We run field operations for a student rover team and are ordering a single machine for this season's planetary contest.
We need a remotely driven four-wheel rocker rover prototype that will carry a sampling arm later.

1. One rover this year. Aim for 10,000 euros in parts and shop work.
2. Payload is 19 kg, on top at the front. The arm's foot has four M5 screws, 48 mm apart fore and aft and 160 mm across. It needs a 28 mm hole for leads on the centre line, 6 mm behind the front pair.
3. The contest weighs the rover with its payload, and 50 kg is the limit.
4. It must stand on a van floor 1,250 mm long and 1,100 mm wide.
5. It drives at 1 m/s and turns on the spot. Fully laden, it climbs, descends and parks on 30 degree slopes up to 100 m long.
6. All four wheels stay on the ground when one stands 500 mm above the plane of the other three. On level ground, 240 mm stays clear under the body.
7. Each wheel withstands 30 N m when blocked, and each rocker a shock of 150 N m. A hand may press the emergency stop with 200 N.
8. The course has dust, sand, spray and sharp stones. A cut tyre must not end a run.
9. The supply is 24 V. One charge lasts an hour of mixed driving.
10. An emergency stop on top cuts the drive and holds the wheels until someone restarts the rover on purpose. Lost commands stop it within 0.5 s.
11. It houses our radio modem (57 x 26 x 13 mm), satellite and inertial unit (38 x 38 x 11 mm) and computer (62 x 92 x 28 mm). The first two have built-in aerials.

## Design

**Ground, weight and torque**

The weight limit comes first. With 19 kg of payload, 50 kg leaves 31 kg for the rover, and I take that as my budget. My sum of the pieces comes to about 33.6 kg, so I size the loads for 52.6 kg, or 516 N.

A 30 degree slope asks for 516 x 0.5 x 0.143 / 4 = 9.2 N m at each wheel of 143 mm radius. Turning on the spot asks for more. I could steer each wheel, but that adds four joints and four actuators to a machine already over its budget. I let it skid instead and pay in torque. With friction of 1, a wheel can't push harder than the load on it, so each needs at most 129 N x 0.143 m = 18 N m. That turn sizes the motors.

The van floor and the ground set the linkage. Each leg is 466 mm from pivot to axle and falls 29 degrees. The axles are then 815 mm apart, and the pivot stands 369 mm above the ground. One wheel raised by 500 mm turns the two rockers about 20 degrees in opposite directions. I allow 25 degrees each way, which is good for about 600 mm.

**Tying two rockers without crossing the lid**

The body has to take the mean of the two rocker angles. A bar across the top with a link to each side would do it. It would also sweep the space where the emergency stop and the aerials belong, and it would have to come off whenever the lid does. I put a bevel differential inside the box: two 24-tooth side gears and two 16-tooth idlers of module 3. A shock of 150 N m splits between two idlers at a mean radius of 30 mm, which is 150 / (2 x 0.030) = 2.5 kN on a tooth. That calls for hardened steel. Stock gears with machined hubs cost less than cutting a set.

Each side gear sits on a hollow half shaft that runs in two bearings, one in the differential's cheek and one in a boss on the side of the frame. The shaft is 30 mm outside and 22 mm inside, so the eight leads of two wheels pass through the pivot. A slack loop in the box lets them follow the swing. They enter by a 14 mm slot in the 35 mm collar, and that is the weak section. Taken as an open tube, its shear stress is 3 x 150,000 / (75 x 6.5²) = about 140 MPa. I therefore use 7075-T6.

A lever on each shaft ends the swing between two polyurethane buffers. Both rockers reach their stops almost together, so each lever takes about half the shock. That is 75 N m at 55 mm, or 1.4 kN. If one meets its buffer first, it takes more, up to 2.7 kN.

**Legs and frame**

The legs are 38 x 2 mm tubes of 6061-T6. Where the tube leaves its socket, 86 mm from the pivot, the shock bends it with 122 N m. Over a section modulus of 1,935 mm³ that is 63 MPa. The same turned socket serves both ends of every leg, so eight are alike. A register centres each flange, and a dowel in a radial slot sets its angle. The tubes are bonded and screwed in a jig that keeps the axles parallel to the pivot.

The frame is welded from 20 mm square tube of 6061-T6 with 1.5 mm walls. The buffers choose the alloy, since play in the gears can let one lever land first, with the whole 2.7 kN. The posts stand 182 mm apart and the buffer 36 mm from one of them. A rail that ended at its posts would bend with 2,700 x 36 x 146 / 182 = 78 N m. It runs on past both, which leaves 55 N m, or 88 MPa over 630 mm³. Beside a weld the commoner 6063-T6 yields at about 65 MPa, and 6061-T6 at about 115 MPa. Two deep side frames run fore and aft, and four outriggers on each side carry a pivot plate. Welding distorts, so the plates are faced and bored in line afterwards. Shims take up what is left of the width error, so that a shaft can't push its gear into mesh.

**Wheels that turn round their motors**

Chains down the legs would keep the motors in the box, but they would run open in sand. I put a 52 mm gearmotor in a fixed housing at each axle. The motor gives 0.4 N m at 4,000 rpm. Through 59:1 at 85% that is 20 N m at 68 rpm, or 1.0 m/s.

The motor goes in from the housing's inner end. Left open, that end would let dust and spray into the brake and encoder, and a fouled brake could let the rover roll on a slope. A rubber cap, 0.8 mm tight on the 65 mm housing and held by a cable tie, shuts it. Each of the five leads has its own hole in the cap, closed with sealant. The housing has no air holes.

The hub turns round the housing on two 60 x 78 x 10 mm bearings. Their middles lie 373 and 431 mm from the rover's middle plane, and the tyre's middle lies at 403 mm, so they share the weight almost equally. The gearbox drives the hub cap through eight pins in elastic sleeves. It passes torque and carries no wheel load.

An air tyre of this size is cheap, but one sharp stone ends the run. A moulded airless tyre needs a mould for four pieces, which the price rules out. I build it from sheet: four foam rings with open cells between two rubber faces, under an unbroken rubber belt and a slotted tread. It is bonded to a thin rim, and the lugs of two laser-cut spoke discs drive that rim.

**Keeping dust out and signals in**

The box is a tub of 1.2 mm aluminium folded from one blank, with its seams sealed and small drains left open in the floor's four corners. A metal lid would blind both aerials, so the lid is 3 mm acrylic. Radio and satellite unit stand on printed supports with their tops 1 mm above the rails and 3 mm under the lid. Six screws and eight magnets hold the lid down on a foam gasket, and five pads on the frame carry a hand on the emergency stop.

The battery holds 24 V x 20 Ah = 480 Wh. It sits low between the rails, on a tray that also carries the switchgear, both boards and the computer. The stop button cuts the supply of the contactor and of the four power-off brakes together, so the wheels stay locked until the start switch is pressed. A heartbeat from the control board holds in a second relay, which lets go when commands cease.

Downhill the motors feed power back. The wheels take up to 516 x 0.5 x 1 = 258 W from the slope, less losses. The charger stops short of full, so the battery takes this at first. Once it is full or cut off, a brake chopper burns the power into a finned heat sink under the floor.

**Building and reaching it**

The frame is welded, bored and coated. The differential goes in on a mandrel through both pivot bores, and its screws are reached through notches in the pivot plates. Tray and battery follow, then the tub from below. The half shafts enter from outside with their bearings and bosses, and the rockers slide onto them behind a circlip.

A wheel comes off after four radial screws, its cap, one set screw, the drive flange and a circlip. The stop button's leads have a plug, so the lid can be laid aside.

**Against the list**

- Price: not costed. Quotes have to be set against the 10,000 euros before anything is ordered. Cut sheet, stock tube, stock gears, repeated sockets and a tyre without a mould serve it.
- Payload and arm: met by calculation, with 95 N x 114 mm / 630 mm³ = 17 MPa in each upper rail, for a load over the foot. An arm that reaches far ahead is to be tested. The plate has the four holes and the 28 mm opening. Longer screws in the same holes take the arm's foot.
- Weight: missed at full payload, by about 2.65 kg. Within 50 kg the rover carries about 16.35 kg. At least 2.65 kg must come out of the aluminium in the hubs, motor housings, legs and tub. How thin each can go has to be worked out against its load, and the extra milling costs money.
- Van floor: met, at 1,101 mm over the tyres and 994 mm over the hub noses.
- Speed: met, at 1.0 m/s.
- Slopes: climbing is met by calculation where the ground grips, with 20 N m against 9.2. Parking is met there too, since 0.5 N m of brake through 59:1 holds about 30 N m. The descent is to be tested. I estimate four minutes at full load before the brake chopper's 80 °C switch stops the rover, and 100 m takes under two.
- Turning on the spot: to be tested. 20 N m against 18 is a thin margin for evenly loaded wheels, and the arm loads the front pair more. Only the 30 N m peak covers that. What the front wheels carry, and how long the gearmotors bear the torque, has to be worked out.
- Uneven ground: met, about 600 mm at the stops.
- Clearance: met, about 270 mm under the lowest loop of the stop leads and 282 mm under the heat sink.
- Blocked wheel: to be tested. The gearmotor's peak rating is also 30 N m, so it has no margin there. Before release its maker has to confirm what it bears at standstill, or a stronger gearbox has to go in.
- Rocker shock: met by calculation in the shaft, the leg tubes and the rails, with 140 MPa of shear against about 290 in the shaft, 63 MPa against about 240 in the tubes, and 88 MPa against about 115 beside a weld when one buffer takes the whole 2.7 kN. The stops and the welded frame are to be tested.
- Hand on the stop: to be tested on the acrylic.
- Dust, spray and stones: to be tested. A cut can't let the tyre down, since it holds no air, but how far a cut one still drives isn't shown. The gasket is meant for dust and spray, but the open drains rule out wading. The motor housings are shut by their caps, which have to be tested in spray, since a fouled brake could let the rover roll on a slope. Whether the motors stay cool without any air from outside has to be tested too.
- An hour's driving: to be tested. It allows a mean draw of somewhat under 480 W, since the charger stops short of full.
- Emergency stop and restart: to be tested with the wheels lifted. I estimate that the brakes fall 0.3 s after lost commands. Down 30 degrees, even friction of 1 then needs 1 / (9.81 x (0.866 - 0.5)) = 0.28 s to stop the rover, so the 0.5 s is missed there. The heartbeat's time-out must be cut until the brakes fall within 0.2 s, and the stop then tried laden on a slope.
- Radio, satellite unit and computer: met, all three are housed. Almost level with the metal beside it, the radio's own aerial serves only close by. Long courses need a mast aerial on the socket in the rear wall. The mast isn't in the model yet, and adds to the weight.

The model that follows doesn't yet have the lighter parts. Please don't have it built until they are drawn in.

design.py (build123d, millimetres) builds the pieces and their assembly, and ends with product, the parts list, where each made piece names the folder of its shop programs. Its other words: bodies: what moves as one, the first standing still; joins: how the copies of a body hold; joints: a tree, each at 0 in the pose drawn; holds_by: the pair that keeps a setting, or hand, or load; stops: copies that meet at the end of a range; couples: gears, screws, belts and cables; rolls: how it runs on the floor; cables: drawn only; order: each copy with the way it comes from, and how far; show: about six seconds of the product at work; along: threaded on before the wire is fixed; yearly: how many are made in a year; spec: the ratings, loads, sizes and flows of such a product; drives: what moves each axis; tools: tool points with their payload. Part 1 of 4:

FILE: design.py
"""Four-wheel rocker rover with a bevel differential and a gearmotor in each wheel.

Chassis sizes are in the chassis' own frame: x to the rear, y to the right, z up, origin in the middle of the rocker axis.
A name that ends in _AT is a distance from the rover's middle plane.
"""
import math

from build123d import *


# ---------------------------------------------------------------- sizes: linkage
LEG, LEG_DROP = 466, 29  # pivot to axle, and its angle below the level
LEG_AT = 322
SWING = 25  # each rocker, each way from level
POSE = 20
WHEEL_TURN = (7, 12, 0, 30)  # left front, left rear, right front, right rear

PITCH = {3: 0.5, 4: 0.7, 5: 0.8, 6: 1.0}  # metric coarse threads
CLEAR = {3: 3.4, 4: 4.5, 5: 5.5}  # clearance holes
COUNTERSINK_D = 11.2  # for M5
VENT = 3.3  # of a welded bar
EDGE = 0.5  # lead-in chamfers
REAM_STOCK = 0.2
GRIP, SLIP = 0.025, 0.02  # a bearing with C3 play is pressed into its aluminium seat (N6), and slides on its shaft (g6)
WHEEL_GRIP = 0.04  # a wheel's outer rings turn under the load, and get warm: tight up to 63 deg C, and set in retaining compound
PIN_D, PIN_L, PIN_R, PIN_DEPTH = 4, 10, 19.5, 5.5  # the dowel that clocks each flange of a leg
PIN_SLOT = (PIN_D + 1, PIN_D + 0.02)  # in the socket, and long toward the axis: the register centres, and the dowel only clocks

# ---------------------------------------------------------------- sizes: frame and box
BAR, BAR_WALL, BAR_R = 20, 1.5, 1.5
SLEEVE_D, WELD_CHAMFER = 12, 1.5
RAIL_Y, RAIL_Z = 80, 56
NOSE_X, TAIL_X = -283, 383
BEAM_X = 91  # cross beams before and behind the pivot
RAIL_IN, RAIL_OUT = RAIL_Y - BAR / 2, RAIL_Y + BAR / 2
WINDOW_Z, TOP_Z = RAIL_Z - BAR / 2, RAIL_Z + BAR / 2
FRONT_X = -BEAM_X - BAR / 2
OUTRIGGER = 158
PIVOT_PLATE_T, PIVOT_PLATE_Z = 6, 62
PIVOT_PLATE_AT = RAIL_OUT + OUTRIGGER
PIVOT_WINDOW = (70, 46, 80)  # centre, length, height
PIVOT_BORE, SPOT_FACE_D, SPOT_FACE, DRIVER_NOTCH = 50, 81, 1, 16
BRACE_BAR_W, PLAN_BRACE_W, BRACE_T = 14, 18, 4
WALL_GAP, WALL_STANDOFF = 2, 4  # from the welded frame to the tub's side walls, and to its end walls, which pass the weld beads
WALL_AT = PIVOT_PLATE_AT + PIVOT_PLATE_T + WALL_GAP

SHEET, SHEET_R = 1.2, 1.2
RELIEF, SEAM = 1.5, 0.5
EDGE_BREAK = 0.3  # of the cut edges at the tub's corners, where hands lift it
RAIL_SLOT = 24
SLOT_COVER, SLOT_SCREW = (52, 2 * WINDOW_Z - 2), (20, 30)
TUB_FLANGE_X, TUB_FLANGE_W = (106, 383), 28
TUB_FRONT_SCREW_Y = (-RAIL_OUT - OUTRIGGER / 2, RAIL_OUT + OUTRIGGER / 2)
GLAND_YZ, CHARGE_YZ, SWITCH_YZ, START_YZ = (35, -18), (35, 14), (-35, -18), (-35, 14)
GLAND_THREAD, SWITCH_HOLE = 16, (19.2, 12.9)  # M16 x 1.5 gland, snap-in rocker switch
AERIAL_YZ, SMA_THREAD, SMA_PITCH, SMA_NUT_T = (158, 40), 6.35, 0.706, 2  # in the rear wall: SMA socket, 1/4-36 UNS
SIDE_SCREW_XZ = (118, 11)  # in the right wall only
CLINCH_HOLE, STANDOFF_HOLE, RIVET_NUT_D, RIVET_NUT_HEAD_D = 5.4, 4.2, 6, 9
TUB_FRONT, TUB_TAIL = FRONT_X - WALL_STANDOFF, TAIL_X + WALL_STANDOFF
TUB_OPENING, BOSS_SEAL_D, BOSS_SEAL_T = 85, 93, 3  # round the pivot boss, with a foam ring half as thick again as the gap that the welded frame leaves

LID_T, LID_R, LID_OVERHANG = 3, 2, 2
GASKET_T, GASKET_W, GASKET_PAD = 6, 12, 26
LID_WASHER = (9, 4.3, 0.8)  # ISO 7089: outside, bore, thickness
GASKET_GAP = 4  # the lid is screwed down on the spacer heads of its rivet nuts, with the foam squeezed by a third
LID_Z = TOP_Z + GASKET_GAP
LID_SCREW_X, LID_SCREW_Y = (-BEAM_X, 175, 368), 236
MAGNET, KEEPER = (15, 3), (20, 1)  # diameter, thickness: together they fill the gap, and hold the lid down between its screws by 20 N each
END_MAGNET_X, SIDE_MAGNET_X = (-85, 367), (BEAM_X, 272)  # on the upper rails, and in line with the lid's screws
REST_D, REST_X, FRONT_REST_X = 12, (-15, 200), -88  # pads that carry the lid, and a hand on the stop button: on the upper rails, and on the front cross bar
BOX_L, BOX_W = TUB_TAIL - TUB_FRONT + 2 * SHEET, 2 * (WALL_AT + SHEET)
LID_L, LID_W = BOX_L + 2 * LID_OVERHANG, BOX_W + 2 * LID_OVERHANG
BOX_X = (TAIL_X + FRONT_X) / 2

ARM_PLATE_T, ARM_PLATE_L = 3, 174
ARM_HOLE_X, ARM_HOLE_D = -205, 28
ARM_SCREW_X = (-211, -163)

STATION_X, STATION_W, STATION_R = -48, 72, 8
STATION_BASE_H, STATION_COVER_H, STATION_SCREW = 31, 31, 25
STATION_Z = LID_Z + LID_T
STATION_GLAND_Z, STATION_TONGUE = 21, (32, 8, 65)  # the base rises into the cover over each gland: width, height, slope
BUTTON_STEM_D, BUTTON_COLLAR = 22, (26, 3)
BUTTON_D, BUTTON_H, BUTTON_TRAVEL = 40, 25, 4

# ---------------------------------------------------------------- sizes: differential
MODULE, SIDE_TEETH, IDLER_TEETH, FACE_WIDTH, BACKLASH = 3, 24, 16, 14, 0.2
GEAR_RATIO = SIDE_TEETH / IDLER_TEETH
GEAR_BEARING = (40, 52, 7)  # 6808
GEAR_HUB_D, GEAR_FRONT = 44, 18
CASE_T, CASE_X, CASE_Z = 10, 44, 41  # plates, and the room between them
SHIM_T, SHIM = 1, (80, 16)  # picked to suit the welded frame
CHEEK_AT = RAIL_IN - SHIM_T
CASE_AT = CHEEK_AT - CASE_T
CHEEK_X, CHEEK_Z, CHEEK_TOP = CASE_X + CASE_T, 64, 40
CHEEK_SEAT_D, CHEEK_SHOULDER_D = GEAR_BEARING[1] - GRIP, 49
CHEEK_SCREW_X = 30  # through the rails
CASE_SCREW_X, CASE_SCREW_Z, COVER_SCREW_Y = CASE_X + CASE_T / 2, 28, 40
CASE_POCKET = (30, 28, 52, 7)  # centre, length, height, depth
CASE_POCKET_R, CASE_THREAD, COVER_THREAD = 6, 11, 8
DOWEL_D, DOWEL_L, DOWEL_DEPTH = 5, 16, 9
CHEEK_DOWEL_DEPTH = DOWEL_L - DOWEL_DEPTH + 0.5
CROSS_D, CROSS_COLLAR_D, CROSS_SEAT, CROSS_THREAD = 15, 20, 6, 10
BUSH_D, BUSH_L, BUSH_FLANGE_D, BUSH_FLANGE_T = 17, 17, 23, 1
IDLER_FRONT, IDLER_BACK, IDLER_HUB_D = 25, CASE_X - BUSH_FLANGE_T - 0.1, 30

# ---------------------------------------------------------------- sizes: pivots
# Each half shaft runs in two bearings only: the boss's, which also holds it endwise, and its side gear's
SHAFT_D, SHAFT_BORE, SHAFT_COLLAR_D = 30, 22, 35
SHAFT_AT, SHAFT_END, SHAFT_CHAMFER = 18, 357, 0.8
PIVOT_BEARING = (30, 55, 13)  # 6006
BOSS_FLANGE_AT = PIVOT_PLATE_AT + PIVOT_PLATE_T - SPOT_FACE
BOSS_D, BOSS_PILOT_L, BOSS_SHOULDER_D, BOSS_RECESS = 62, 2, 51, 2.1
BOSS_AT = BOSS_FLANGE_AT - BOSS_PILOT_L
BOSS_FLANGE_D, BOSS_FLANGE_T, BOSS_STEP_D, BOSS_END = 80, 12, 60, 272
BOSS_SCREWS, BOSS_SCREW_R, BOSS_COUNTERBORE = 6, 35, (8, 4.5)
KEY_W, KEY_H, KEY_SEAT, KEYWAY_TO = 8, 5, 2.5, 17.8  # low parallel key, in a shallow seat because the shaft is hollow
KEYWAY_W = KEY_W + 0.05  # a sliding fit, where the key enters blind
GEAR_KEY_AT, GEAR_KEY_L, APEX_KEY_AT, APEX_KEY_L = 55.5, 70, 322, 45
LEAD_SLOT_AT, LEAD_SLOT_L, LEAD_SLOT_W = 140, 48, 14
SHAFT_CLIP = (28.6, 38, 1.5, 1.6)  # DIN 471: groove, outside, thickness, groove width
LEVER_T, LEVER_L, LEVER_HUB_R, LEVER_SEAT = 18, 27, 23, (GEAR_BEARING[0] + 0.3, 3)  # arm, hub, and the loose seat for the side gear's hub
LEVER_AT = RAIL_Y - LEVER_L / 2  # 0.5 off the side gear's end, so that the shaft can't push it into mesh
SHAFT_SHIMS, SHAFT_SHIM = 3, (39.5, SHAFT_D + 0.3)  # between lever and collar; they take up 3 mm a side, either way, of the welded frame's width
SHAFT_SHIM_AT = LEVER_AT + LEVER_L - LEVER_SEAT[1]
SHAFT_COLLAR_AT = SHAFT_SHIM_AT + SHAFT_SHIMS * SHIM_T
BUFFER_X, BUFFER_D, BUFFER_H, BUFFER_STUD = 55, 20, 10, 12
TRIM_T, END_BUSH, BUSH_SQUEEZE = 1, (25, 1, 10), 0.7  # the bush's flange, its thickness, and its length
SHAFT_PLUG_L, SHAFT_PLUG_WALL, PLUG_SQUEEZE = 8, 2.5, 0.4
LEAD_R, LEADS = 7.5, ((-67.5, 3.5), (-22.5, 3.5), (22.5, 3), (67.5, 3))  # one wheel's minus, plus, command and brake leads in the shaft: angle, diameter

APEX_AT = BOSS_AT + PIVOT_BEARING[2]
APEX_END, APEX_D, APEX_THREAD = 352, 50, 10
APEX_PAD, APEX_PAD_W = 30, 48  # each pad's distance from the axis, and its size
APEX_NOSE_D, APEX_NOSE_L = 37, 1  # bears on the inner ring

# ---------------------------------------------------------------- sizes: legs
TUBE_D, TUBE_WALL = 38, 2
FLANGE_D, FLANGE_T, FLANGE_SCREW_R = 58, 8, 24
SPIGOT_D, SPIGOT_L, SOCKET_BORE = 33.8, 48, 22
REGISTER_D, REGISTER_L, REGISTER_DEPTH = 30, 2, 2.5
TUBE_SCREW_S, TUBE_SCREW_HOLE = (16, 38), 5.2  # from each end of the tube
NECK_D, NECK_REACH = 40, 59  # the flange's face, from the axle
TUBE_FROM = APEX_PAD + FLANGE_T
TUBE_L = LEG - NECK_REACH - FLANGE_T - TUBE_FROM

CONTROLLER, CONTROLLER_S = (30, 21, 74), (228, 220, 192, 232)  # size, and place along each leg
PLUG, POWER_PLUG_S, POWER_PLUG_TURN, SIGNAL_PLUG_S = (16, 9, 36), 78, 50, 90  # the power plug lies toward the outer side
MOTOR_PLUG, MOTOR_PLUG_S = (14, 11, 38), 314
BAND_W, BAND_T, BAND_SPAN, TIE_W, TIE_OFFSET = 17, 0.8, 44, 4, 13

# ---------------------------------------------------------------- sizes: wheel drive
HOUSING_AT, HOUSING_D, HOUSING_BORE = 284, 65, 53
HOUSING_L, HOUSING_WALL, HOUSING_WAIST_D = 158, 8, 58
HOUSING_CAP = (HOUSING_D + 4, HOUSING_D - 0.8, 2, 10)  # outside, bore, floor, and reach over the housing
HOUSING_TIE, HOUSING_TIE_AT = (HOUSING_CAP[0] + 2.4, HOUSING_CAP[0], 4.8), HOUSING_AT + 3  # outside, bore, width
MOTOR_LEADS, MOTOR_LEAD_D, MOTOR_LEAD_PITCH = 5, 3, 5
WHEEL_BEARING, WHEEL_BEARING_AT = (60, 78, 10), (368, 426)  # 6812
HOUSING_WAIST = (WHEEL_BEARING_AT[0] + WHEEL_BEARING[2] + 2 - HOUSING_AT, WHEEL_BEARING_AT[1] - 2 - HOUSING_AT)
RING_SPACER = (63, 60.2, WHEEL_BEARING_AT[1] - WHEEL_BEARING_AT[0] - WHEEL_BEARING[2])  # outside, bore, length
SPACER_COLLAR = (75.4, 2)
WHEEL_CLIP = (57, 68, 2, 2.15)  # DIN 471
SEAL, SEAL_LEAD_IN = (65, 80, 8), (4, 1.5)  # the lip climbs a cone of 20 degrees, DIN 3760
WEAR_SLEEVE_AT, WEAR_SLEEVE_L, WEAR_SLEEVE_T = 355, 9, 0.28
MOTOR_AT = HOUSING_AT + HOUSING_L - HOUSING_WALL
MOTOR_STAGES = ((52, 62), (50, 62), (44, 22))  # gearbox, motor, brake with encoder: diameter, length
MOTOR_L = sum(length for _, length in MOTOR_STAGES)
MOTOR_PILOT_D, MOTOR_SCREW_R, MOTOR_SHAFT_D, MOTOR_SHAFT_L = 32, 20, 12, 33  # the usual face of a 52 mm planetary gearbox
MOTOR_RECESS, MOTOR_WAY_D = 3.5, 26  # the pilot's seat is shallow, which leaves metal under the screws' heads
MOTOR_KEY_W, MOTOR_KEY_L, MOTOR_KEY_Z, MOTOR_KEY_SEAT, MOTOR_KEYWAY_TO = 4, 25, 18.5, 2.5, 7.8  # DIN 6885

DRUM_AT, DRUM_END, DRUM_D, DRUM_WAIST_D = 359, 463, 88, 83
DRUM_SHOULDER_D = 76
DRUM_FLANGE_D, DRUM_FLANGE_T, DRUM_FLAT_R, DRUM_LOBE_R = 116, 6, 48, 8  # turned round, then milled to five lobes
CAP_AT, CAP_FACE_AT, CAP_D = 447, 479, 84
CAP_T, CAP_BORE, CAP_SPIGOT_D = 9, 63, WHEEL_BEARING[1] - WHEEL_GRIP - 0.04
NOSE_D, NOSE_L = 22, 18
CAP_SCREWS, CAP_SCREW_R, CAP_COUNTERBORE = 8, 25, (10, 6)
RADIAL_SCREWS, RADIAL_SCREW_AT = 4, 455
DRIVE_FLANGE_D, DRIVE_FLANGE_T, DRIVE_HUB_D, DRIVE_HUB_L, DRIVE_SCREW_L = 59, 8, 24, 19, 6
DRIVE_FLANGE_AT = MOTOR_AT + MOTOR_SHAFT_L - DRIVE_FLANGE_T - DRIVE_HUB_L
DRIVE_SCREW_Z = RADIAL_SCREW_AT - DRIVE_FLANGE_AT  # the set screw is reached through a screw hole of the drum
DRIVE_PIN_D, DRIVE_PIN_L, DRIVE_PIN_THREAD, DRIVE_PIN_HEAD = 8, 12, 11, (10, 2)  # the head: across its flats, thickness
DRIVE_SLEEVE_D, DRIVE_SLOT_W, DRIVE_SLOT_R = 12, 12.3, CAP_SCREW_R - 0.5
DRIVE_PIN_AT = CAP_FACE_AT - CAP_T - DRIVE_PIN_L

# ---------------------------------------------------------------- sizes: wheel
WHEEL_R, TYRE_AT, TYRE_W = 143, 360, 86
TREAD_T, BELT_T, GROOVES = 2, 2, 24
GROOVE = (2.5, TYRE_W - 6)  # cut through to the belt, between two narrow bridges
CELLS, CELL_R, CELL = 20, 126, (26, 18)
DISC_R, DISC_T, DISC_RIM, DISC_HUB_R = 112, 3, 4, 62
HOOP_R, HOOP_T = DISC_R + 0.1, 1
RIM_R, TYRE_R = HOOP_R + HOOP_T, WHEEL_R - TREAD_T - BELT_T
TYRE_RINGS = 4
TYRE_RING_T = (TYRE_W - 2 * DISC_T) / TYRE_RINGS
SPOKES, SPOKE_W, SPOKE_FOOT = 5, 5.5, 17  # pairs of spokes, and the angle of each foot from its bolt
BRACE_W, BRACE_SHARE = 3.5, 0.36  # a brace meets its spoke at this share of the spoke's length
BOLT_R, BOLT_PAD_R, PAD_SPREAD, LUG_R, LUG_D, LUG_NECK = 100, 7, 13, 118, 11, 8
HOOP_NOTCH = LUG_NECK + 0.3
HUB_SCREW_R = 52
SPACER_D, SPACER_L, SPACER_THREAD = 10, TYRE_W - 2 * DISC_T, 11

# ---------------------------------------------------------------- sizes: electrics
DECK_X, DECK_L, DECK_W, DECK_T, DECK_R, DECK_LIP = 234, 244, 444, 1.5, 1.5, 12
DECK_Z = -WINDOW_Z + DECK_T
DECK_BOLT_X = (135, 333)
BATTERY = (176, 130, 72)
BATTERY_PLUG_XY, BATTERY_PLUG, BATTERY_PLUG_PITCH = (215, -51), (42, 21, 10), 11
CRADLE_WALL, CRADLE_FLOOR, CRADLE_H, CRADLE_PLAY = 3, 2, 20, 0.5
CRADLE_SCREW = (99, 50)
STRAP_Y, STRAP_W, STRAP_T = 25, 20, 1.2
FUSE_XY, FUSE, FUSE_EAR = (132, -150), (26, 58, 22), 35
FEED_FUSE_XY, FEED_FUSE, FEED_FUSE_EAR = (160, -206), (20, 36, 22), 24
CONTACTOR_XY, CONTACTOR, CONTACTOR_EAR = (180, -150), (44, 44, 46), 29
CHOPPER_XY, CHOPPER, CHOPPER_SCREW, CHOPPER_THREAD = (46, -130), (60, 60, 24), 20, 9
SINK_L, SINK_H, SINK_BASE = 160, 20, 4  # a stock comb profile
SINK_FINS, SINK_FIN_T, SINK_PITCH = 12, 1.6, 10
SINK_W = (SINK_FINS - 1) * SINK_PITCH + SINK_FIN_T
STOP_PLUG_X = -160
COMPUTER_XY, COMPUTER, COMPUTER_EAR = (310, 158), (62, 92, 28), 52
RADIO, NAVIGATOR, NAVIGATOR_R = (57, 26, 13), (38, 38, 11), 8
AERIAL_TOP = LID_Z - 3  # both units end just above the metal, and clear the plastic lid when a hand dishes it
STAND_XY, STAND_W, STAND_WALL, STAND_EAR = (256, 158), 38, 2.4, 56
STAND_HEAD, STAND_FOOT, STAND_RIB, STAND_PLAY = 30, 48, 1.6, 0.2  # half the legs' spread above and below; the ribs round a unit, and its play
STAND_TOP = AERIAL_TOP - RADIO[2]
NAVIGATOR_X, NAVIGATOR_Z, SEAT_Z, SEAT_EAR_W = 33, AERIAL_TOP - NAVIGATOR[2], CASE_Z + SHEET, 10
EAR_T, STUD_SPAN, STUD_H = 3, 24, 8
BOARD_T, STANDOFF_L, BOARD_HOLE_D, BOARD_INSET = 1.6, 10, 3.2, 5
BOARD_Z = -WINDOW_Z + STANDOFF_L
POWER_BOARD_XY, POWER_BOARD = (281, -153), (130, 130)
CONTROL_BOARD_XY, CONTROL_BOARD = (178, 158), (110, 80)
XT60, XT60_PITCH, XT60_PIN_HOLE = (8.2, 15.6, 24), 7.2, 4.5
XH_PITCH, XH_W, XH_H = 2.5, 5.75, 10
VH, VH_PITCH, VH_PIN_HOLE = (7.9, 8.5, 16.5), 3.96, 1.7  # JST VH with two poles, and its plug
TERMINAL, TERMINAL_H, TERMINAL_PITCH, TERMINAL_PIN_HOLE = (12, 12, 7), 15, 4.435, 1.85
POWER_SOCKETS = {"J1": (-48, 48), "J2": (-26, 48), "J3": (-4, 48), "J4": (18, 48), "J5": (40, 48)}  # brake chopper, four wheels
POWER_TERMINALS = {"J12": (-32, 6), "J13": (-55, 6)}  # plus, minus
POWER_BOARD_PLUGS = {"J6": (-50, -58), "J7": (-39, -58), "J8": (-28, -58), "J14": (-17, -58), "J9": (-6, -58),  # feed, main switch, stop, start, coil
                     "J19": (10, -58), "J10": (28, -58), "J11": (48, -58),  # link, 5 V twice
                     **{f"J{15 + k}": (-56 + 11 * k, -18) for k in range(4)}, "J20": (12, -27)}  # four brakes, thermal switch
CONTROL_BOARD_PLUGS = {"J1": (-34, 33), "J2": (-20, 33), "J9": (10, 33), "J8": (33, 33),  # 5 V, stop sense, link, computer
                       "J3": (-36, -32), "J4": (-19, -32), "J5": (-2, -32), "J6": (15, -32), "J7": (33, -32)}  # four wheels, radio
# Each kind of lead has a plug of its own, so that no supply can be put on a signal, nor 24 V on 5 V. Its sockets on the power board, and on the control board
PLUG_KINDS = {
    "Supply socket": (["J10", "J11"], ["J1"]),  # 5 V
    "Two-pole socket": (["J6", "J7", "J8", "J9", "J14", "J15", "J16", "J17", "J18", "J20"], ["J2"]),  # switches and coils, behind the 3 A fuse
    "Three-pole socket": ([], ["J8"]),  # computer
    "Four-pole socket": ([], ["J3", "J4", "J5", "J6"]),  # wheels
    "Five-pole socket": ([], ["J7"]),  # radio
    "Six-pole socket": (["J19"], ["J9"]),  # link
}
POWER_PLUG_KINDS, CONTROL_PLUG_KINDS = ({name: kind for kind, boards in PLUG_KINDS.items() for name in boards[k]} for k in (0, 1))

ON_FLOOR = (Align.CENTER, Align.CENTER, Align.MIN)


# ---------------------------------------------------------------- helpers
def polar(radius, angle):
    return Vector(radius * math.cos(math.radians(angle)), radius * math.sin(math.radians(angle)))


def corners(x, y):
    return [(i * x, j * y) for i in (-1, 1) for j in (-1, 1)]


def stepped(outside, inside=(), start=0):
    """Half section of a turned piece along z. outside and inside: (diameter, z at which it ends), from start upward."""
    def side(rows):
        begins = [start, *(z for _, z in rows)]
        return [(d / 2, 0, z) for (d, end), begin in zip(rows, begins) for z in (begin, end)]
    return Face(Wire.make_polygon(side(outside) + side(inside or [(0, outside[-1][1])])[::-1]))


def rims(builder, *places):
    """The circular edges about z at these (diameter, z)."""
    circles = builder.edges().filter_by(GeomType.CIRCLE)
    return [e for e in circles for d, z in places if abs(2 * e.radius - d) < 1e-3 and (e.arc_center - Vector(0, 0, z)).length < 1e-3]


def tap_drill_depth(d, depth):
    return depth + math.ceil(3 * PITCH[d])


def tapped(d, depth):
    """A blind metric thread at each active location."""
    Hole(d / 2, depth)
    Hole((d - PITCH[d]) / 2, tap_drill_depth(d, depth))


def reamed(d, depth):
    """A blind dowel hole at each active location; the drill goes a little deeper."""
    Hole(d / 2, depth)
    Hole((d - REAM_STOCK) / 2, depth + 0.5)


def bar_section():
    with BuildSketch(Plane.YZ) as section:
        RectangleRounded(BAR, BAR, BAR_R)
        Rectangle(BAR - 2 * BAR_WALL, BAR - 2 * BAR_WALL, mode=Mode.SUBTRACT)
    return section.sketch


def folded(plane, points, thickness, radius):
    """Section of bent sheet. points: its inner face, running anticlockwise."""
    with BuildSketch(plane) as section:
        with BuildLine():
            FilletPolyline(*points, radius=radius)
            offset(amount=thickness, side=Side.RIGHT)
        make_face()
    return section.sketch


def keyed_bore(d, width, to):
    """A bore with its keyway toward +y."""
    with BuildSketch() as bore:
        Circle(d / 2)
        Rectangle(width, to, align=(Align.CENTER, Align.MIN))
    return bore.sketch


# ---------------------------------------------------------------- frame
def rail(holes_x):
    """A long bar of the frame, mitred at the nose, with upright holes of its own for sleeves."""
    with BuildPart() as bar:
        extrude(bar_section().moved(Pos(NOSE_X, 0, 0)), TAIL_X - NOSE_X)
        split(bisect_by=Plane((NOSE_X + BAR / 2, 0, 0), z_dir=(1, 1, 0)))
        with Locations(*[(x, 0) for x in (*holes_x, BUFFER_X)]):
            Hole(SLEEVE_D / 2)
        with Locations(Plane.XZ), Locations((-CHEEK_SCREW_X, 0), (CHEEK_SCREW_X, 0)):
            Hole(SLEEVE_D / 2)  # for the differential
    return bar.part


def make_upper_rail():
    return rail(ARM_SCREW_X)


def make_lower_rail():
    return rail(DECK_BOLT_X)


def rail_plug(bore):
    """Welded into a rail, dressed flush, and drilled in line with its fellows before the outriggers are welded on"""
    with BuildPart() as plug:
        Cylinder(SLEEVE_D / 2 - 0.025, BAR)
        chamfer(plug.edges().filter_by(GeomType.CIRCLE), WELD_CHAMFER)
        Hole(bore / 2)
    return plug.part


def make_rail_sleeve():
    """Keeps a through screw from crushing the rail."""
    return rail_plug(CLEAR[5])


def make_buffer_boss():
    """Tapped for a buffer, whose blow it hands to both walls of the rail."""
    return rail_plug(5)


def make_nose_bar():
    with BuildPart() as bar:
        extrude(bar_section(), RAIL_OUT, both=True)
        for end in (-1, 1):
            split(bisect_by=Plane((end * RAIL_Y, 0, 0), z_dir=(-end, 1, 0)))
    return bar.part


def vented_bar(length, vent):
    with BuildPart() as bar:
        extrude(bar_section(), length / 2, both=True)
        with Locations(Plane.XZ.offset(BAR / 2)):
            Hole(vent / 2, BAR / 2)
    return bar.part


def make_cross_bar():
    """At the box's rear end, the vent takes the rivet nut of a wall screw."""
    return vented_bar(2 * RAIL_IN, RIVET_NUT_D)


def make_post():
    return vented_bar(2 * WINDOW_Z, VENT)


def make_outrigger():
    with BuildPart() as bar:
        extrude(bar_section(), OUTRIGGER / 2, both=True)
    return bar.part


def make_lid_outrigger():
    """The upper front outrigger, with the rivet nuts of a wall screw and a lid screw."""
    with BuildPart() as bar:
        extrude(bar_section(), OUTRIGGER / 2, both=True)
        with Locations(Plane.XZ):
            Hole(RIVET_NUT_D / 2)
        with Locations((LID_SCREW_Y - RAIL_OUT - OUTRIGGER / 2, 0, BAR / 2)):
            Hole(RIVET_NUT_D / 2, BAR / 2)
    return bar.part


def diagonal(length, height, width):
    """A flat bar from corner to corner of a bay."""
    with BuildPart() as brace:
        with BuildSketch():
            Rectangle(length, height)
            Rectangle(2 * length, width, rotation=math.degrees(math.atan2(height, length)), mode=Mode.INTERSECT)
        extrude(amount=BRACE_T)
    return brace.part


def make_brace():
    """Between an upper and a lower outrigger; takes the wheel's load as a pull"""
    return diagonal(OUTRIGGER, 2 * WINDOW_Z, BRACE_BAR_W)


def make_plan_brace():
    """Lies level between a front and a rear outrigger, and takes the wheels' thrust and blows from pivot plate to rail"""
    return diagonal(2 * BEAM_X - BAR, OUTRIGGER, PLAN_BRACE_W)


BOSS_HOLES = [polar(BOSS_SCREW_R, 360 / BOSS_SCREWS * k) for k in range(BOSS_SCREWS)]


def pivot_plate_outline():
    """The notches let a driver through to the differential's screws."""
    with BuildSketch() as outline:
        RectangleRounded(-2 * FRONT_X, 2 * PIVOT_PLATE_Z, 2)
        with GridLocations(2 * PIVOT_WINDOW[0], 0, 2, 1):
            RectangleRounded(*PIVOT_WINDOW[1:], 10, mode=Mode.SUBTRACT)
        with Locations(*corners(CHEEK_SCREW_X, PIVOT_PLATE_Z)):
            SlotCenterToCenter(2 * (PIVOT_PLATE_Z - RAIL_Z), DRIVER_NOTCH, rotation=90, mode=Mode.SUBTRACT)
    return outline.sketch


def make_pivot_plate():
    """Welded over the ends of four outriggers, and then faced, bored and tapped in line with its fellow for the pivot boss"""
    with BuildPart() as plate:
        extrude(pivot_plate_outline(), PIVOT_PLATE_T)
        with Locations((0, 0, PIVOT_PLATE_T)):
            Hole(SPOT_FACE_D / 2, SPOT_FACE)
            CounterBoreHole(PIVOT_BORE / 2, BOSS_D / 2, SPOT_FACE + BOSS_RECESS)
        chamfer(rims(plate, (BOSS_D, PIVOT_PLATE_T - SPOT_FACE)), EDGE)
        with Locations(*BOSS_HOLES):
            Hole(2)
    return plate.part


def make_arm_plate():
    with BuildPart() as plate:
        with BuildSketch():
            with Locations((NOSE_X + ARM_PLATE_L / 2, 0)):
                RectangleRounded(ARM_PLATE_L, 2 * RAIL_OUT, BAR_R)
            with Locations((ARM_HOLE_X, 0)):
                Circle(ARM_HOLE_D / 2, mode=Mode.SUBTRACT)
            with Locations(*ARM_SCREWS):
                Circle(CLEAR[5] / 2, mode=Mode.SUBTRACT)
        extrude(amount=ARM_PLATE_T)
    return plate.part


# ---------------------------------------------------------------- box
ARM_SCREWS = [(x, s * RAIL_Y) for x in ARM_SCREW_X for s in (-1, 1)]
LID_SCREWS = [(x, s * LID_SCREW_Y) for x in LID_SCREW_X for s in (-1, 1)]
DECK_BOLTS = [(x, s * RAIL_Y) for x in DECK_BOLT_X for s in (-1, 1)]
STATION_SCREWS = [(STATION_X + x, y) for x, y in corners(STATION_SCREW, STATION_SCREW)]
SLOT_SCREWS = [(s * RAIL_Y + y, z) for s in (-1, 1) for y, z in corners(*SLOT_SCREW)]
CHOPPER_HOLES = corners(CHOPPER_SCREW, CHOPPER_SCREW)
CHOPPER_SCREWS = [(CHOPPER_XY[0] + x, CHOPPER_XY[1] + y) for x, y in CHOPPER_HOLES]
MAGNETS = [(x, s * y) for xs, y in ((END_MAGNET_X, RAIL_Y), (SIDE_MAGNET_X, LID_SCREW_Y)) for x in xs for s in (-1, 1)]
RESTS = [*[(x, s * RAIL_Y) for x in REST_X for s in (-1, 1)], (FRONT_REST_X, 0)]
REAR_HOLES = [((0, RAIL_Z), CLEAR[4]), (AERIAL_YZ, SMA_THREAD + 0.15)]
FRONT_HOLES = [*[((y, RAIL_Z), CLEAR[4]) for y in TUB_FRONT_SCREW_Y], *[(yz, GLAND_THREAD + 0.3) for yz in (GLAND_YZ, CHARGE_YZ)], *[(yz, CLINCH_HOLE) for yz in SLOT_SCREWS]]
TUB_NOTCH = SHEET_R + RELIEF  # reach of a corner relief from the inner faces


def make_tub():
    """Floor and four walls, folded from one blank. The rails stand out through two slots in the front wall.

    The reliefs in the floor's four corners stay open, and drain it.
    Once it is on the frame, the corner seams above them, the flanges' reliefs and the gaps round the rails are filled with sealant, level with the rim
    """
    flange_from, flange_to = TUB_FLANGE_X
    with BuildPart() as tub:
        across = [(-WALL_AT, TOP_Z), (-WALL_AT, -TOP_Z), (WALL_AT, -TOP_Z), (WALL_AT, TOP_Z)]
        extrude(folded(Plane.YZ.offset(TUB_FRONT + TUB_NOTCH), across, SHEET, SHEET_R), TUB_TAIL - TUB_FRONT - 2 * TUB_NOTCH, dir=(1, 0, 0))
        along = [(TUB_FRONT, TOP_Z), (TUB_FRONT, -TOP_Z), (TUB_TAIL, -TOP_Z), (TUB_TAIL, TOP_Z)]
        extrude(folded(Plane.XZ, along, SHEET, SHEET_R), WALL_AT - TUB_NOTCH, both=True)
        # Above the reliefs the walls run on to the corners
        with BuildSketch(Plane((BOX_X, 0, TOP_Z))) as walls:
            with GridLocations(0, BOX_W - SHEET, 1, 2):
                Rectangle(BOX_L, SHEET)
            with GridLocations(BOX_L - SHEET, 0, 2, 1):
                Rectangle(SHEET, 2 * (WALL_AT - SEAM))
            chamfer(walls.vertices(), EDGE_BREAK)
        extrude(amount=TUB_NOTCH - 2 * TOP_Z)
        # Flanges for the lid, with a relief at each end
        with Locations((flange_from - RELIEF, 0, TOP_Z - SHEET - TUB_NOTCH)):
            Box(flange_to - flange_from + 2 * RELIEF, BOX_W + 2, BAR, align=(Align.MIN, Align.CENTER, Align.MIN), mode=Mode.SUBTRACT)
        lip = [(WALL_AT, TOP_Z - BAR), (WALL_AT, TOP_Z - SHEET), (WALL_AT - TUB_FLANGE_W, TOP_Z - SHEET)]
        flange = extrude(folded(Plane.YZ.offset(flange_from), lip, SHEET, SHEET_R), flange_to - flange_from, dir=(1, 0, 0))
        mirror(flange, Plane.XZ)
        with Locations((TUB_FRONT, -RAIL_Y, 0), (TUB_FRONT, RAIL_Y, 0)):
            Box(2 * TUB_NOTCH, RAIL_SLOT, 4 * TOP_Z, mode=Mode.SUBTRACT)
        with Locations(Plane.XZ):
            Hole(TUB_OPENING / 2)
        with Locations(Plane.YZ.offset(TUB_FRONT)):
            for place, d in FRONT_HOLES:
                with Locations(place):
                    Hole(d / 2, BAR)
            with Locations(SWITCH_YZ, START_YZ):
                Box(*SWITCH_HOLE, BAR, mode=Mode.SUBTRACT)
        with Locations(Plane.YZ.offset(TUB_TAIL)):
            for place, d in REAR_HOLES:
                with Locations(place):
                    Hole(d / 2, BAR)
        with Locations(Plane.XZ.offset(-WALL_AT)), Locations(SIDE_SCREW_XZ):
            Hole(CLINCH_HOLE / 2, BAR)
        with Locations(*[(x, y, -TOP_Z) for x, y in DECK_BOLTS + CHOPPER_SCREWS]):
            Hole(CLEAR[4] / 2, BAR)
        with Locations(*[(x, y, TOP_Z) for x, y in LID_SCREWS[2:]]):
            Hole(RIVET_NUT_D / 2, BAR)
    return tub.part


def make_slot_cover():
    """Shuts a slot of the front wall between the rails, and ties the wall's parts together"""
    with BuildPart() as cover:
        with BuildSketch():
            RectangleRounded(*SLOT_COVER, 2)
            with Locations(*corners(*SLOT_SCREW)):
                Circle(CLEAR[4] / 2, mode=Mode.SUBTRACT)
        extrude(amount=SHEET)
    return cover.part


def make_boss_seal():
    return make_ring(BOSS_SEAL_D, BOSS_FLANGE_D, BOSS_SEAL_T)


def make_lid():
    with BuildPart() as lid:
        with BuildSketch():
            with Locations((BOX_X, 0)):
                RectangleRounded(LID_L, LID_W, LID_R)
            with Locations(*LID_SCREWS):
                Circle(CLEAR[5] / 2, mode=Mode.SUBTRACT)  # wide, as acrylic grows more than the frame
            with Locations(*STATION_SCREWS):
                Circle(CLEAR[4] / 2, mode=Mode.SUBTRACT)
        extrude(amount=LID_T)
    return lid.part


def make_gasket():
    """Soft closed-cell EPDM, about 10 kPa as squeezed, under the lid's rim and round its screws. It keeps dust and spray out"""
    with BuildPart() as gasket:
        with BuildSketch():
            with Locations((BOX_X, 0)):
                RectangleRounded(LID_L, LID_W, LID_R)
                RectangleRounded(LID_L - 2 * GASKET_W, LID_W - 2 * GASKET_W, LID_R, mode=Mode.SUBTRACT)
            with Locations(*LID_SCREWS):
                Rectangle(GASKET_PAD, GASKET_PAD)
                Circle(RIVET_NUT_HEAD_D / 2 + 0.5, mode=Mode.SUBTRACT)
        extrude(amount=GASKET_T)
    return gasket.part


def station_tongues(reach):
    """One on each side, standing on z = 0, and reaching so far from the middle."""
    with BuildPart() as tongues:
        with BuildSketch(Plane.XZ.offset(reach)):
            Trapezoid(*STATION_TONGUE, align=(Align.CENTER, Align.MIN))
        extrude(amount=STATION_W / 2 - 4 - reach)
        mirror(about=Plane.XZ)
    return tongues.part


def make_station_base():
    with BuildPart() as base:
        with BuildSketch():
            RectangleRounded(STATION_W - 2, STATION_W - 2, STATION_R)
        extrude(amount=STATION_BASE_H)
        with Locations((0, 0, STATION_BASE_H)):
            add(station_tongues(STATION_W / 2 - 1))
        with Locations(*[Location((x, y, 0), (180, 0, 0)) for x, y in corners(STATION_SCREW, STATION_SCREW)]):
            Hole(2, 10)
        with Locations(*[Plane((0, s * (STATION_W / 2 - 1), STATION_GLAND_Z), z_dir=(0, s, 0)) for s in (-1, 1)]):
            Hole(GLAND_THREAD / 2, 10)
    return base.part


def make_station_cover():
    with BuildPart() as cover:
        with BuildSketch():
            RectangleRounded(STATION_W, STATION_W, STATION_R)
        extrude(amount=STATION_COVER_H)
        fillet(cover.edges().group_by(Axis.Z)[-1], 6)
        add(station_tongues(STATION_W / 2), mode=Mode.SUBTRACT)
        with Locations((0, 0, STATION_COVER_H)):
            Hole(BUTTON_STEM_D / 2 + 0.05, 10 + BUTTON_TRAVEL)
    return cover.part


def make_button_collar():
    return make_ring(BUTTON_COLLAR[0], BUTTON_STEM_D + 0.1, BUTTON_COLLAR[1])


def make_stop_button():
    """A mushroom that flares toward its rim."""
    skirt, rim = BUTTON_COLLAR[1] + BUTTON_TRAVEL + 0.5, BUTTON_H - 5
    with BuildPart() as button:
        revolve(stepped([(BUTTON_STEM_D, rim), (BUTTON_D, BUTTON_H)], start=-10), Axis.Z)
        fillet(rims(button, (BUTTON_D, BUTTON_H)), 3)
        with Locations((0, 0, skirt)):
            Cone(BUTTON_D / 2 - 4, BUTTON_D / 2 - 2, rim - skirt, align=ON_FLOOR)
    return button.part


# ---------------------------------------------------------------- differential
def bevel_gear(teeth, mate, front, hub, bore):
    """Straight bevel gear with the tip of its pitch cone at the origin. hub: (diameter, z at which it ends) behind the teeth."""
    cone, reach = math.atan2(teeth, mate), MODULE * math.hypot(teeth, mate) / 2
    toe = 1 - FACE_WIDTH / reach
    along, out = Vector(math.sin(cone), 0, math.cos(cone)), Vector(math.cos(cone), 0, -math.sin(cone))
    tip, root = along * reach + out * MODULE, along * reach - out * 1.6 * MODULE
    pitch_r, pressure = reach * math.tan(cone), math.radians(20)

    def flank(height):
        """A point on the side of a tooth gap, so high above the pitch cone."""
        involute = lambda a: math.tan(a) - a
        r = pitch_r + height
        half = (math.pi * MODULE + BACKLASH) / (4 * pitch_r) + involute(math.acos(min(pitch_r * math.cos(pressure) / r, 1))) - involute(pressure)
        return Vector(r * math.cos(half) - pitch_r, r * math.sin(half))

    def gap(share):
        plane = Plane(along * reach * share, x_dir=out, z_dir=along)
        a, b, c = (flank(h * MODULE) for h in (-1.25, 0, 1.3))
        left, right = ([plane.from_local_coords((p.X * share, s * p.Y * share)) for p in (a, b, c)] for s in (1, -1))
        return Face(Wire([Edge.make_three_point_arc(*left), Edge.make_line(left[2], right[2]), Edge.make_three_point_arc(*right[::-1]), Edge.make_line(right[0], left[0])]))

    begins = [root.Z, *(z for _, z in hub)]
    back = [(d / 2, 0, z) for (d, end), begin in zip(hub, begins) for z in (begin, end)]
    with BuildPart() as gear:
        revolve(Face(Wire.make_polygon([(0, 0, front), (root.X * toe - 1, 0, front), root * toe, tip * toe, tip, root, *back, (0, 0, hub[-1][1])])), Axis.Z)
        cutter = loft([gap(toe - 0.01), gap(1.05)], ruled=True, mode=Mode.PRIVATE)
        with PolarLocations(0, teeth, start_angle=180 / teeth * (teeth > mate)):
            add(cutter, mode=Mode.SUBTRACT)
        Hole(bore / 2)
        chamfer(rims(gear, hub[-1], (bore, hub[-1][1])), EDGE)
    return gear.part


def make_side_gear():
    with BuildPart() as gear:
        add(bevel_gear(SIDE_TEETH, IDLER_TEETH, GEAR_FRONT, [(GEAR_HUB_D, CASE_AT), (GEAR_BEARING[0] - SLIP, CHEEK_AT)], SHAFT_D + 0.04))
        extrude(keyed_bore(SHAFT_D, KEYWAY_W, KEYWAY_TO), CHEEK_AT, mode=Mode.SUBTRACT)
    return gear.part


def make_idler_gear():
    return bevel_gear(IDLER_TEETH, SIDE_TEETH, IDLER_FRONT, [(IDLER_HUB_D, IDLER_BACK)], BUSH_D)


def make_idler_bush():
    with BuildPart() as bush:
        seat, bore, start = BUSH_D + 0.04, CROSS_D + 0.06, BUSH_FLANGE_T - BUSH_L
        revolve(stepped([(seat, 0), (BUSH_FLANGE_D, BUSH_FLANGE_T)], [(bore, BUSH_FLANGE_T)], start), Axis.Z)
        chamfer(rims(bush, (seat, start), (bore, start)), 0.3)
    return bush.part


def make_cross_shaft():
    end, collar, journal = CASE_X + CROSS_SEAT, IDLER_FRONT - 0.2, CROSS_D - 0.02
    with BuildPart() as shaft:
        revolve(stepped([(journal, -collar), (CROSS_COLLAR_D, collar), (journal, end)], start=-end), Axis.Z)
        chamfer(rims(shaft, *[(d, s * z) for d, z in ((journal, end), (CROSS_COLLAR_D, collar)) for s in (-1, 1)]), EDGE)
        with Locations((0, 0, end), Location((0, 0, -end), (180, 0, 0))):
            tapped(5, CROSS_THREAD)
    return shaft.part


def cheek_outline():
    with BuildSketch() as outline:
        half = [(CHEEK_TOP, -CHEEK_Z), (CHEEK_X + 2, -CASE_Z), (CHEEK_X + 2, CASE_Z), (CHEEK_TOP, CHEEK_Z)]
        Polygon(*half, *[(-x, -y) for x, y in half], align=None)
        fillet(outline.vertices(), 4)
    return outline.sketch


def make_case_cheek():
    """Side of the differential's case, with the seat of a side gear's bearing. Its inner face is z = 0."""
    with BuildPart() as cheek:
        extrude(cheek_outline(), CASE_T)
        with Locations(Rot(180, 0, 0)):
            CounterBoreHole(CHEEK_SHOULDER_D / 2, CHEEK_SEAT_D / 2, GEAR_BEARING[2])
        chamfer(rims(cheek, (CHEEK_SEAT_D, 0)), EDGE)
        with Locations(*corners(CHEEK_SCREW_X, RAIL_Z)):
            Hole(2.5)
        with Locations(Rot(180, 0, 0)), GridLocations(2 * CASE_SCREW_X, 0, 2, 1):
            reamed(DOWEL_D, CHEEK_DOWEL_DEPTH)
        with Locations(*[(x, y, CASE_T) for x, y in corners(CASE_SCREW_X, CASE_SCREW_Z)]):
            CounterSinkHole(CLEAR[5] / 2, COUNTERSINK_D / 2, counter_sink_angle=90)
    return cheek.part


def make_case_end():
    """End of the differential's case, with the seat of the cross shaft. Its inner face is z = 0."""
    centre, length, height, depth = CASE_POCKET
    with BuildPart() as end:
        Box(2 * CASE_AT, 2 * CASE_Z, CASE_T, align=ON_FLOOR)
        with Locations(Rot(180, 0, 0)):
            CounterBoreHole(CLEAR[5] / 2, CROSS_D / 2, CROSS_SEAT)
        chamfer(rims(end, (CROSS_D, 0)), EDGE)
        with BuildSketch():
            with GridLocations(2 * centre, 0, 2, 1):
                RectangleRounded(length, height, CASE_POCKET_R)
        extrude(amount=depth, mode=Mode.SUBTRACT)
        for s in (-1, 1):
            with Locations(Plane((s * CASE_AT, 0, CASE_T / 2), x_dir=(0, 1, 0), z_dir=(s, 0, 0))):
                reamed(DOWEL_D, DOWEL_DEPTH)
                with GridLocations(2 * CASE_SCREW_Z, 0, 2, 1):
                    tapped(5, CASE_THREAD)
            with Locations(Plane((0, s * CASE_Z, CASE_T / 2), x_dir=(1, 0, 0), z_dir=(0, s, 0))), GridLocations(2 * COVER_SCREW_Y, 0, 2, 1):
                tapped(3, COVER_THREAD)
    return end.part


def make_case_shim():
    with BuildPart() as shim:
        with BuildSketch():
            RectangleRounded(*SHIM, 2)
            with GridLocations(2 * CHEEK_SCREW_X, 0, 2, 1):
                Circle(CLEAR[5] / 2, mode=Mode.SUBTRACT)
        extrude(amount=SHIM_T)
    return shim.part


def make_case_cover():
    """Laid on with sealant, once the teeth are packed with grease"""
    with BuildPart() as cover:
        with BuildSketch():
            RectangleRounded(2 * CHEEK_X, 2 * CASE_AT - 0.6, 2)
            with Locations(*corners(CASE_SCREW_X, COVER_SCREW_Y)):
                Circle(CLEAR[3] / 2, mode=Mode.SUBTRACT)
        extrude(amount=SHEET)
    return cover.part


# ---------------------------------------------------------------- pivots
def make_half_shaft():
    """Hollow for the leads, which enter by a slot. z is the distance from the rover's middle plane."""
    slip, groove = SHAFT_D - SLIP, APEX_END + SHAFT_CLIP[3]
    with BuildPart() as shaft:
        outside = [(slip, SHAFT_COLLAR_AT), (SHAFT_COLLAR_D, BOSS_AT), (slip, APEX_END), (SHAFT_CLIP[0], groove), (slip, SHAFT_END)]
        revolve(stepped(outside, [(SHAFT_BORE, SHAFT_END)], SHAFT_AT), Axis.Z)
        chamfer(rims(shaft, *[(d, z) for d in (slip, SHAFT_BORE) for z in (SHAFT_AT, SHAFT_END)]), SHAFT_CHAMFER)
        with BuildSketch(Plane.ZX.offset(SHAFT_D / 2 - KEY_SEAT)):
            for at, length in ((GEAR_KEY_AT, GEAR_KEY_L), (APEX_KEY_AT, APEX_KEY_L)):
                with Locations((at, 0)):
                    SlotOverall(length, KEY_W)
        extrude(amount=SHAFT_D, mode=Mode.SUBTRACT)
        with BuildSketch(Plane.ZX):
            with Locations((LEAD_SLOT_AT, 0)):
                SlotOverall(LEAD_SLOT_L, LEAD_SLOT_W)
        extrude(amount=SHAFT_D, mode=Mode.SUBTRACT)
    return shaft.part


def make_shaft_shim():
    """Stacked to suit the frame's measured width, with one of half the thickness if need be, until the lever has 0.5 to 1 of end play"""
    return make_ring(*SHAFT_SHIM, SHIM_T)


def make_slot_trim():
    """Rubber on the edge of the slot where the leads enter the shaft"""
    with BuildPart() as trim:
        with BuildSketch(Plane.ZX):
            SlotOverall(LEAD_SLOT_L, LEAD_SLOT_W)
            SlotOverall(LEAD_SLOT_L - 2 * TRIM_T, LEAD_SLOT_W - 2 * TRIM_T, mode=Mode.SUBTRACT)
        extrude(amount=SHAFT_D)
        Cylinder(SHAFT_COLLAR_D / 2 + TRIM_T, 2 * LEAD_SLOT_L, mode=Mode.INTERSECT)
        Hole(SHAFT_BORE / 2 - TRIM_T)
    return trim.part


def lead_place(lane, toward):
    """Where a lead lies in the half shaft, on the side of its leg."""
    place = polar(LEAD_R, LEADS[lane][0])
    return toward * place.X, place.Y


def make_end_bush():
    """Seals the shaft's outer end, and grips each lead in a hole of its own"""
    (flange, thickness, length), free = END_BUSH, SHAFT_BORE + 2 * BUSH_SQUEEZE
    with BuildPart() as bush:
        revolve(stepped([(free, 0), (flange, thickness)], start=-length), Axis.Z)
        chamfer(rims(bush, (free, -length)), 1)
        for lane, (_, d) in enumerate(LEADS):
            with Locations(lead_place(lane, -1), lead_place(lane, 1)):
                Hole(d / 2)
    return bush.part


def make_shaft_plug():
    """A cup that shuts the shaft's inner end, between the bevel gears"""
    free = SHAFT_BORE + 2 * PLUG_SQUEEZE
    with BuildPart() as plug:
        revolve(stepped([(free, SHAFT_PLUG_L)], [(free - 2 * SHAFT_PLUG_WALL, SHAFT_PLUG_L - SHAFT_PLUG_WALL), (0, SHAFT_PLUG_L)]), Axis.Z)
        chamfer(rims(plug, (free, SHAFT_PLUG_L)), 1)
    return plug.part

def make_pivot_boss():
    """Screwed on from outside; it shuts its bearing in against the pivot plate."""
    seat, width = PIVOT_BEARING[1] - GRIP, PIVOT_BEARING[2]
    face, end = BOSS_PILOT_L + BOSS_FLANGE_T, BOSS_END - BOSS_AT
    with BuildPart() as boss:
        outside = [(BOSS_D - 0.05, BOSS_PILOT_L), (BOSS_FLANGE_D, face), (BOSS_STEP_D, end)]
        revolve(stepped(outside, [(seat, width), (BOSS_SHOULDER_D, end)]), Axis.Z)
        chamfer(rims(boss, (outside[0][0], 0), (seat, 0), (BOSS_SHOULDER_D, end), (BOSS_FLANGE_D, BOSS_PILOT_L), *outside[1:]), EDGE)
        with Locations(*[(p.X, p.Y, face) for p in BOSS_HOLES]):
            CounterBoreHole(CLEAR[4] / 2, BOSS_COUNTERBORE[0] / 2, BOSS_COUNTERBORE[1])
    return boss.part


def lever_outline():
    """Each flank lies flat on its buffer at the end of the swing."""
    flank = [Vector(BUFFER_X + s * (BUFFER_D / 2 + 1), WINDOW_Z - BUFFER_H).rotate(Axis.Z, -SWING) for s in (1, -1)] + [polar(LEVER_HUB_R, 80)]
    with BuildSketch() as outline:
        Polygon(*[(p.X, -p.Y) for p in flank[::-1]], *[(p.X, p.Y) for p in flank], align=None)
        fillet(outline.vertices().group_by(Axis.X)[-1], 2)
        Circle(LEVER_HUB_R)
    return outline.sketch


def make_stop_lever():
    """Sits on the side gear's hub until the half shaft is keyed through both; swings between two buffers. Alike on both faces"""
    seat, depth = LEVER_SEAT
    with BuildPart() as lever:
        extrude(lever_outline().moved(Pos(0, 0, (LEVER_L - LEVER_T) / 2)), LEVER_T)
        Cylinder(LEVER_HUB_R, LEVER_L, align=ON_FLOOR)
        with Locations((0, 0, LEVER_L), Rot(180, 0, 0)):
            CounterBoreHole(SHAFT_D / 2, seat / 2, depth)
        chamfer(rims(lever, (seat, 0), (seat, LEVER_L), (SHAFT_D, depth), (SHAFT_D, LEVER_L - depth)), EDGE)
        extrude(keyed_bore(SHAFT_D, KEYWAY_W, KEYWAY_TO), LEVER_L, mode=Mode.SUBTRACT)
    return lever.part


LEG_ANGLES = (180 + LEG_DROP, -LEG_DROP)  # about the rocker's axis, from its own x
FLANGE_SCREWS = [polar(FLANGE_SCREW_R, 45 + 90 * k) for k in range(4)]


def apex_outline():
    """A round crown, and a flat pad square to each leg."""
    upper, lower = (Vector(APEX_PAD, s * APEX_PAD_W / 2).rotate(Axis.Z, -LEG_DROP) for s in (1, -1))
    crown = polar(APEX_D / 2, math.degrees(math.atan2(upper.Y, upper.X) + math.acos(APEX_D / 2 / upper.length)))
    with BuildSketch() as outline:
        with BuildLine():
            Polyline(*[(-p.X, p.Y) for p in (crown, upper, lower)], lower, upper, crown)
            ThreePointArc(crown, (0, APEX_D / 2), (-crown.X, crown.Y))
        make_face()
    return outline.sketch


def make_apex():
    """Joins two legs to the half shaft. The legs' plane is z = 0."""
    inner, outer, barrel = APEX_AT - LEG_AT, APEX_END - LEG_AT, APEX_D - 1
    with BuildPart() as apex:
        revolve(stepped([(APEX_NOSE_D, inner + APEX_NOSE_L), (barrel, outer)], start=inner), Axis.Z)
        extrude(apex_outline(), APEX_PAD_W / 2, both=True)
        Hole(SHAFT_D / 2)
        chamfer(rims(apex, (SHAFT_D, inner), (SHAFT_D, outer), (barrel, outer), (barrel, inner + APEX_NOSE_L)), EDGE)
        extrude(keyed_bore(SHAFT_D, KEY_W, KEYWAY_TO), -inner, both=True, mode=Mode.SUBTRACT)
        for angle in LEG_ANGLES:
            with Locations(Plane(polar(APEX_PAD, angle), x_dir=(0, 0, 1), z_dir=polar(1, angle))):
                Hole(REGISTER_D / 2, REGISTER_DEPTH)
                with Locations(*FLANGE_SCREWS):
                    tapped(5, APEX_THREAD)
                with Locations((PIN_R, 0)):
                    reamed(PIN_D, PIN_DEPTH)
    return apex.part


# ---------------------------------------------------------------- legs
def dowel_slot():
    with BuildSketch() as slot:
        with Locations((PIN_R, 0)):
            SlotOverall(*PIN_SLOT)
    return slot.sketch


def make_leg_socket():
    """Flange with a spigot for the tube; the same at both ends of a leg. Its joint face is z = 0."""
    end, register = FLANGE_T + SPIGOT_L, REGISTER_D - 0.05
    with BuildPart() as socket:
        revolve(stepped([(register, 0), (FLANGE_D, FLANGE_T), (SPIGOT_D, end)], [(SOCKET_BORE, end)], -REGISTER_L), Axis.Z)
        chamfer(rims(socket, (register, -REGISTER_L), (FLANGE_D, 0), (FLANGE_D, FLANGE_T), (SPIGOT_D, end)), EDGE)
        with Locations(*FLANGE_SCREWS):
            Hole(CLEAR[5] / 2)
        extrude(dowel_slot(), PIN_DEPTH, mode=Mode.SUBTRACT)
        with Locations(Plane.YZ), Locations(*[(0, FLANGE_T + s) for s in TUBE_SCREW_S]):
            Hole(2.5)
    return socket.part


TUBE_HOLES = (*TUBE_SCREW_S, *(TUBE_L - s for s in TUBE_SCREW_S))


def make_leg_tube():
    """Screwed to its sockets, and bonded to them with epoxy in a jig that holds the axles parallel to the pivot."""
    with BuildPart() as tube:
        with BuildSketch():
            Circle(TUBE_D / 2)
            Circle(TUBE_D / 2 - TUBE_WALL, mode=Mode.SUBTRACT)
        extrude(amount=TUBE_L)
        with Locations(Plane.YZ), Locations(*[(0, s) for s in TUBE_HOLES]):
            Hole(TUBE_SCREW_HOLE / 2)
    return tube.part


NECK_FOOT = 26  # where the cope runs out, from the axle


def make_neck_blank():
    with BuildPart() as neck:
        revolve(stepped([(NECK_D, NECK_REACH - FLANGE_T), (FLANGE_D, NECK_REACH)], [(REGISTER_D, NECK_REACH)], NECK_FOOT), Axis.Z)
        chamfer(rims(neck, (REGISTER_D, NECK_REACH), (FLANGE_D, NECK_REACH), (FLANGE_D, NECK_REACH - FLANGE_T)), EDGE)
    return neck.part


def make_leg_neck():
    """Coped to the motor housing and welded to it. The axle runs along x, through the origin."""
    with BuildPart() as neck:
        add(make_neck_blank())
        with Locations(Plane.YZ):
            Hole(HOUSING_D / 2, FLANGE_D)
        with Locations(*[(p.X, p.Y, NECK_REACH) for p in FLANGE_SCREWS]):
            Hole(2.5, FLANGE_T)
        with Locations((PIN_R, 0, NECK_REACH)):
            reamed(PIN_D, PIN_DEPTH)
    return neck.part


def block(size, radius):
    """A small bought unit that lies on a leg: width, height, length along z."""
    with BuildPart() as unit:
        with BuildSketch():
            RectangleRounded(*size[:2], radius, align=(Align.CENTER, Align.MIN))
        extrude(amount=size[2] / 2, both=True)
        chamfer(unit.edges().group_by(Axis.Z)[0] + unit.edges().group_by(Axis.Z)[-1], 1)
    return unit.part


def make_controller():
    return block(CONTROLLER, 3)


def make_plug():
    return block(PLUG, 3)


def make_motor_plug():
    return block(MOTOR_PLUG, 3)


def band(size, width):
    """A strap drawn tight round the leg tube and a unit that lies on it."""
    def loop(grow):
        high = Vector(size[0] / 2 - 3, TUBE_D / 2 + size[1] - 3)
        lean = math.degrees(math.atan2(high.Y, high.X) - math.acos((TUBE_D / 2 - 3) / high.length))
        a, b, c, d = polar(TUBE_D / 2 + grow, lean), high + polar(3 + grow, lean), high + polar(3 + grow, 45 + lean / 2), high + polar(3 + grow, 90)
        e, f, g, h = (Vector(-p.X, p.Y) for p in (d, c, b, a))
        return Wire([Edge.make_line(a, b), Edge.make_three_point_arc(b, c, d), Edge.make_line(d, e), Edge.make_three_point_arc(e, f, g),
                     Edge.make_line(g, h), Edge.make_three_point_arc(h, (0, -TUBE_D / 2 - grow), a)])
    with BuildPart() as strap:
        extrude(Face(loop(BAND_T), [loop(0)]), width / 2, both=True)
    return strap.part


def make_controller_band():
    return band(CONTROLLER, BAND_W)


def make_plug_band():
    return band(MOTOR_PLUG, BAND_W)


def make_cable_tie():
    return band(PLUG, TIE_W)


# ---------------------------------------------------------------- wheel drive
MOTOR_SCREWS = [polar(MOTOR_SCREW_R, 45 + 90 * k) for k in range(4)]
CAP_HOLES = [polar(CAP_SCREW_R, 360 / CAP_SCREWS * k) for k in range(CAP_SCREWS)]


def radial_planes(radius, z, count=RADIAL_SCREWS, start=0):
    return [Plane(polar(radius, a) + Vector(0, 0, z), x_dir=(0, 0, 1), z_dir=polar(1, a)) for a in (start + 360 / count * k for k in range(count))]
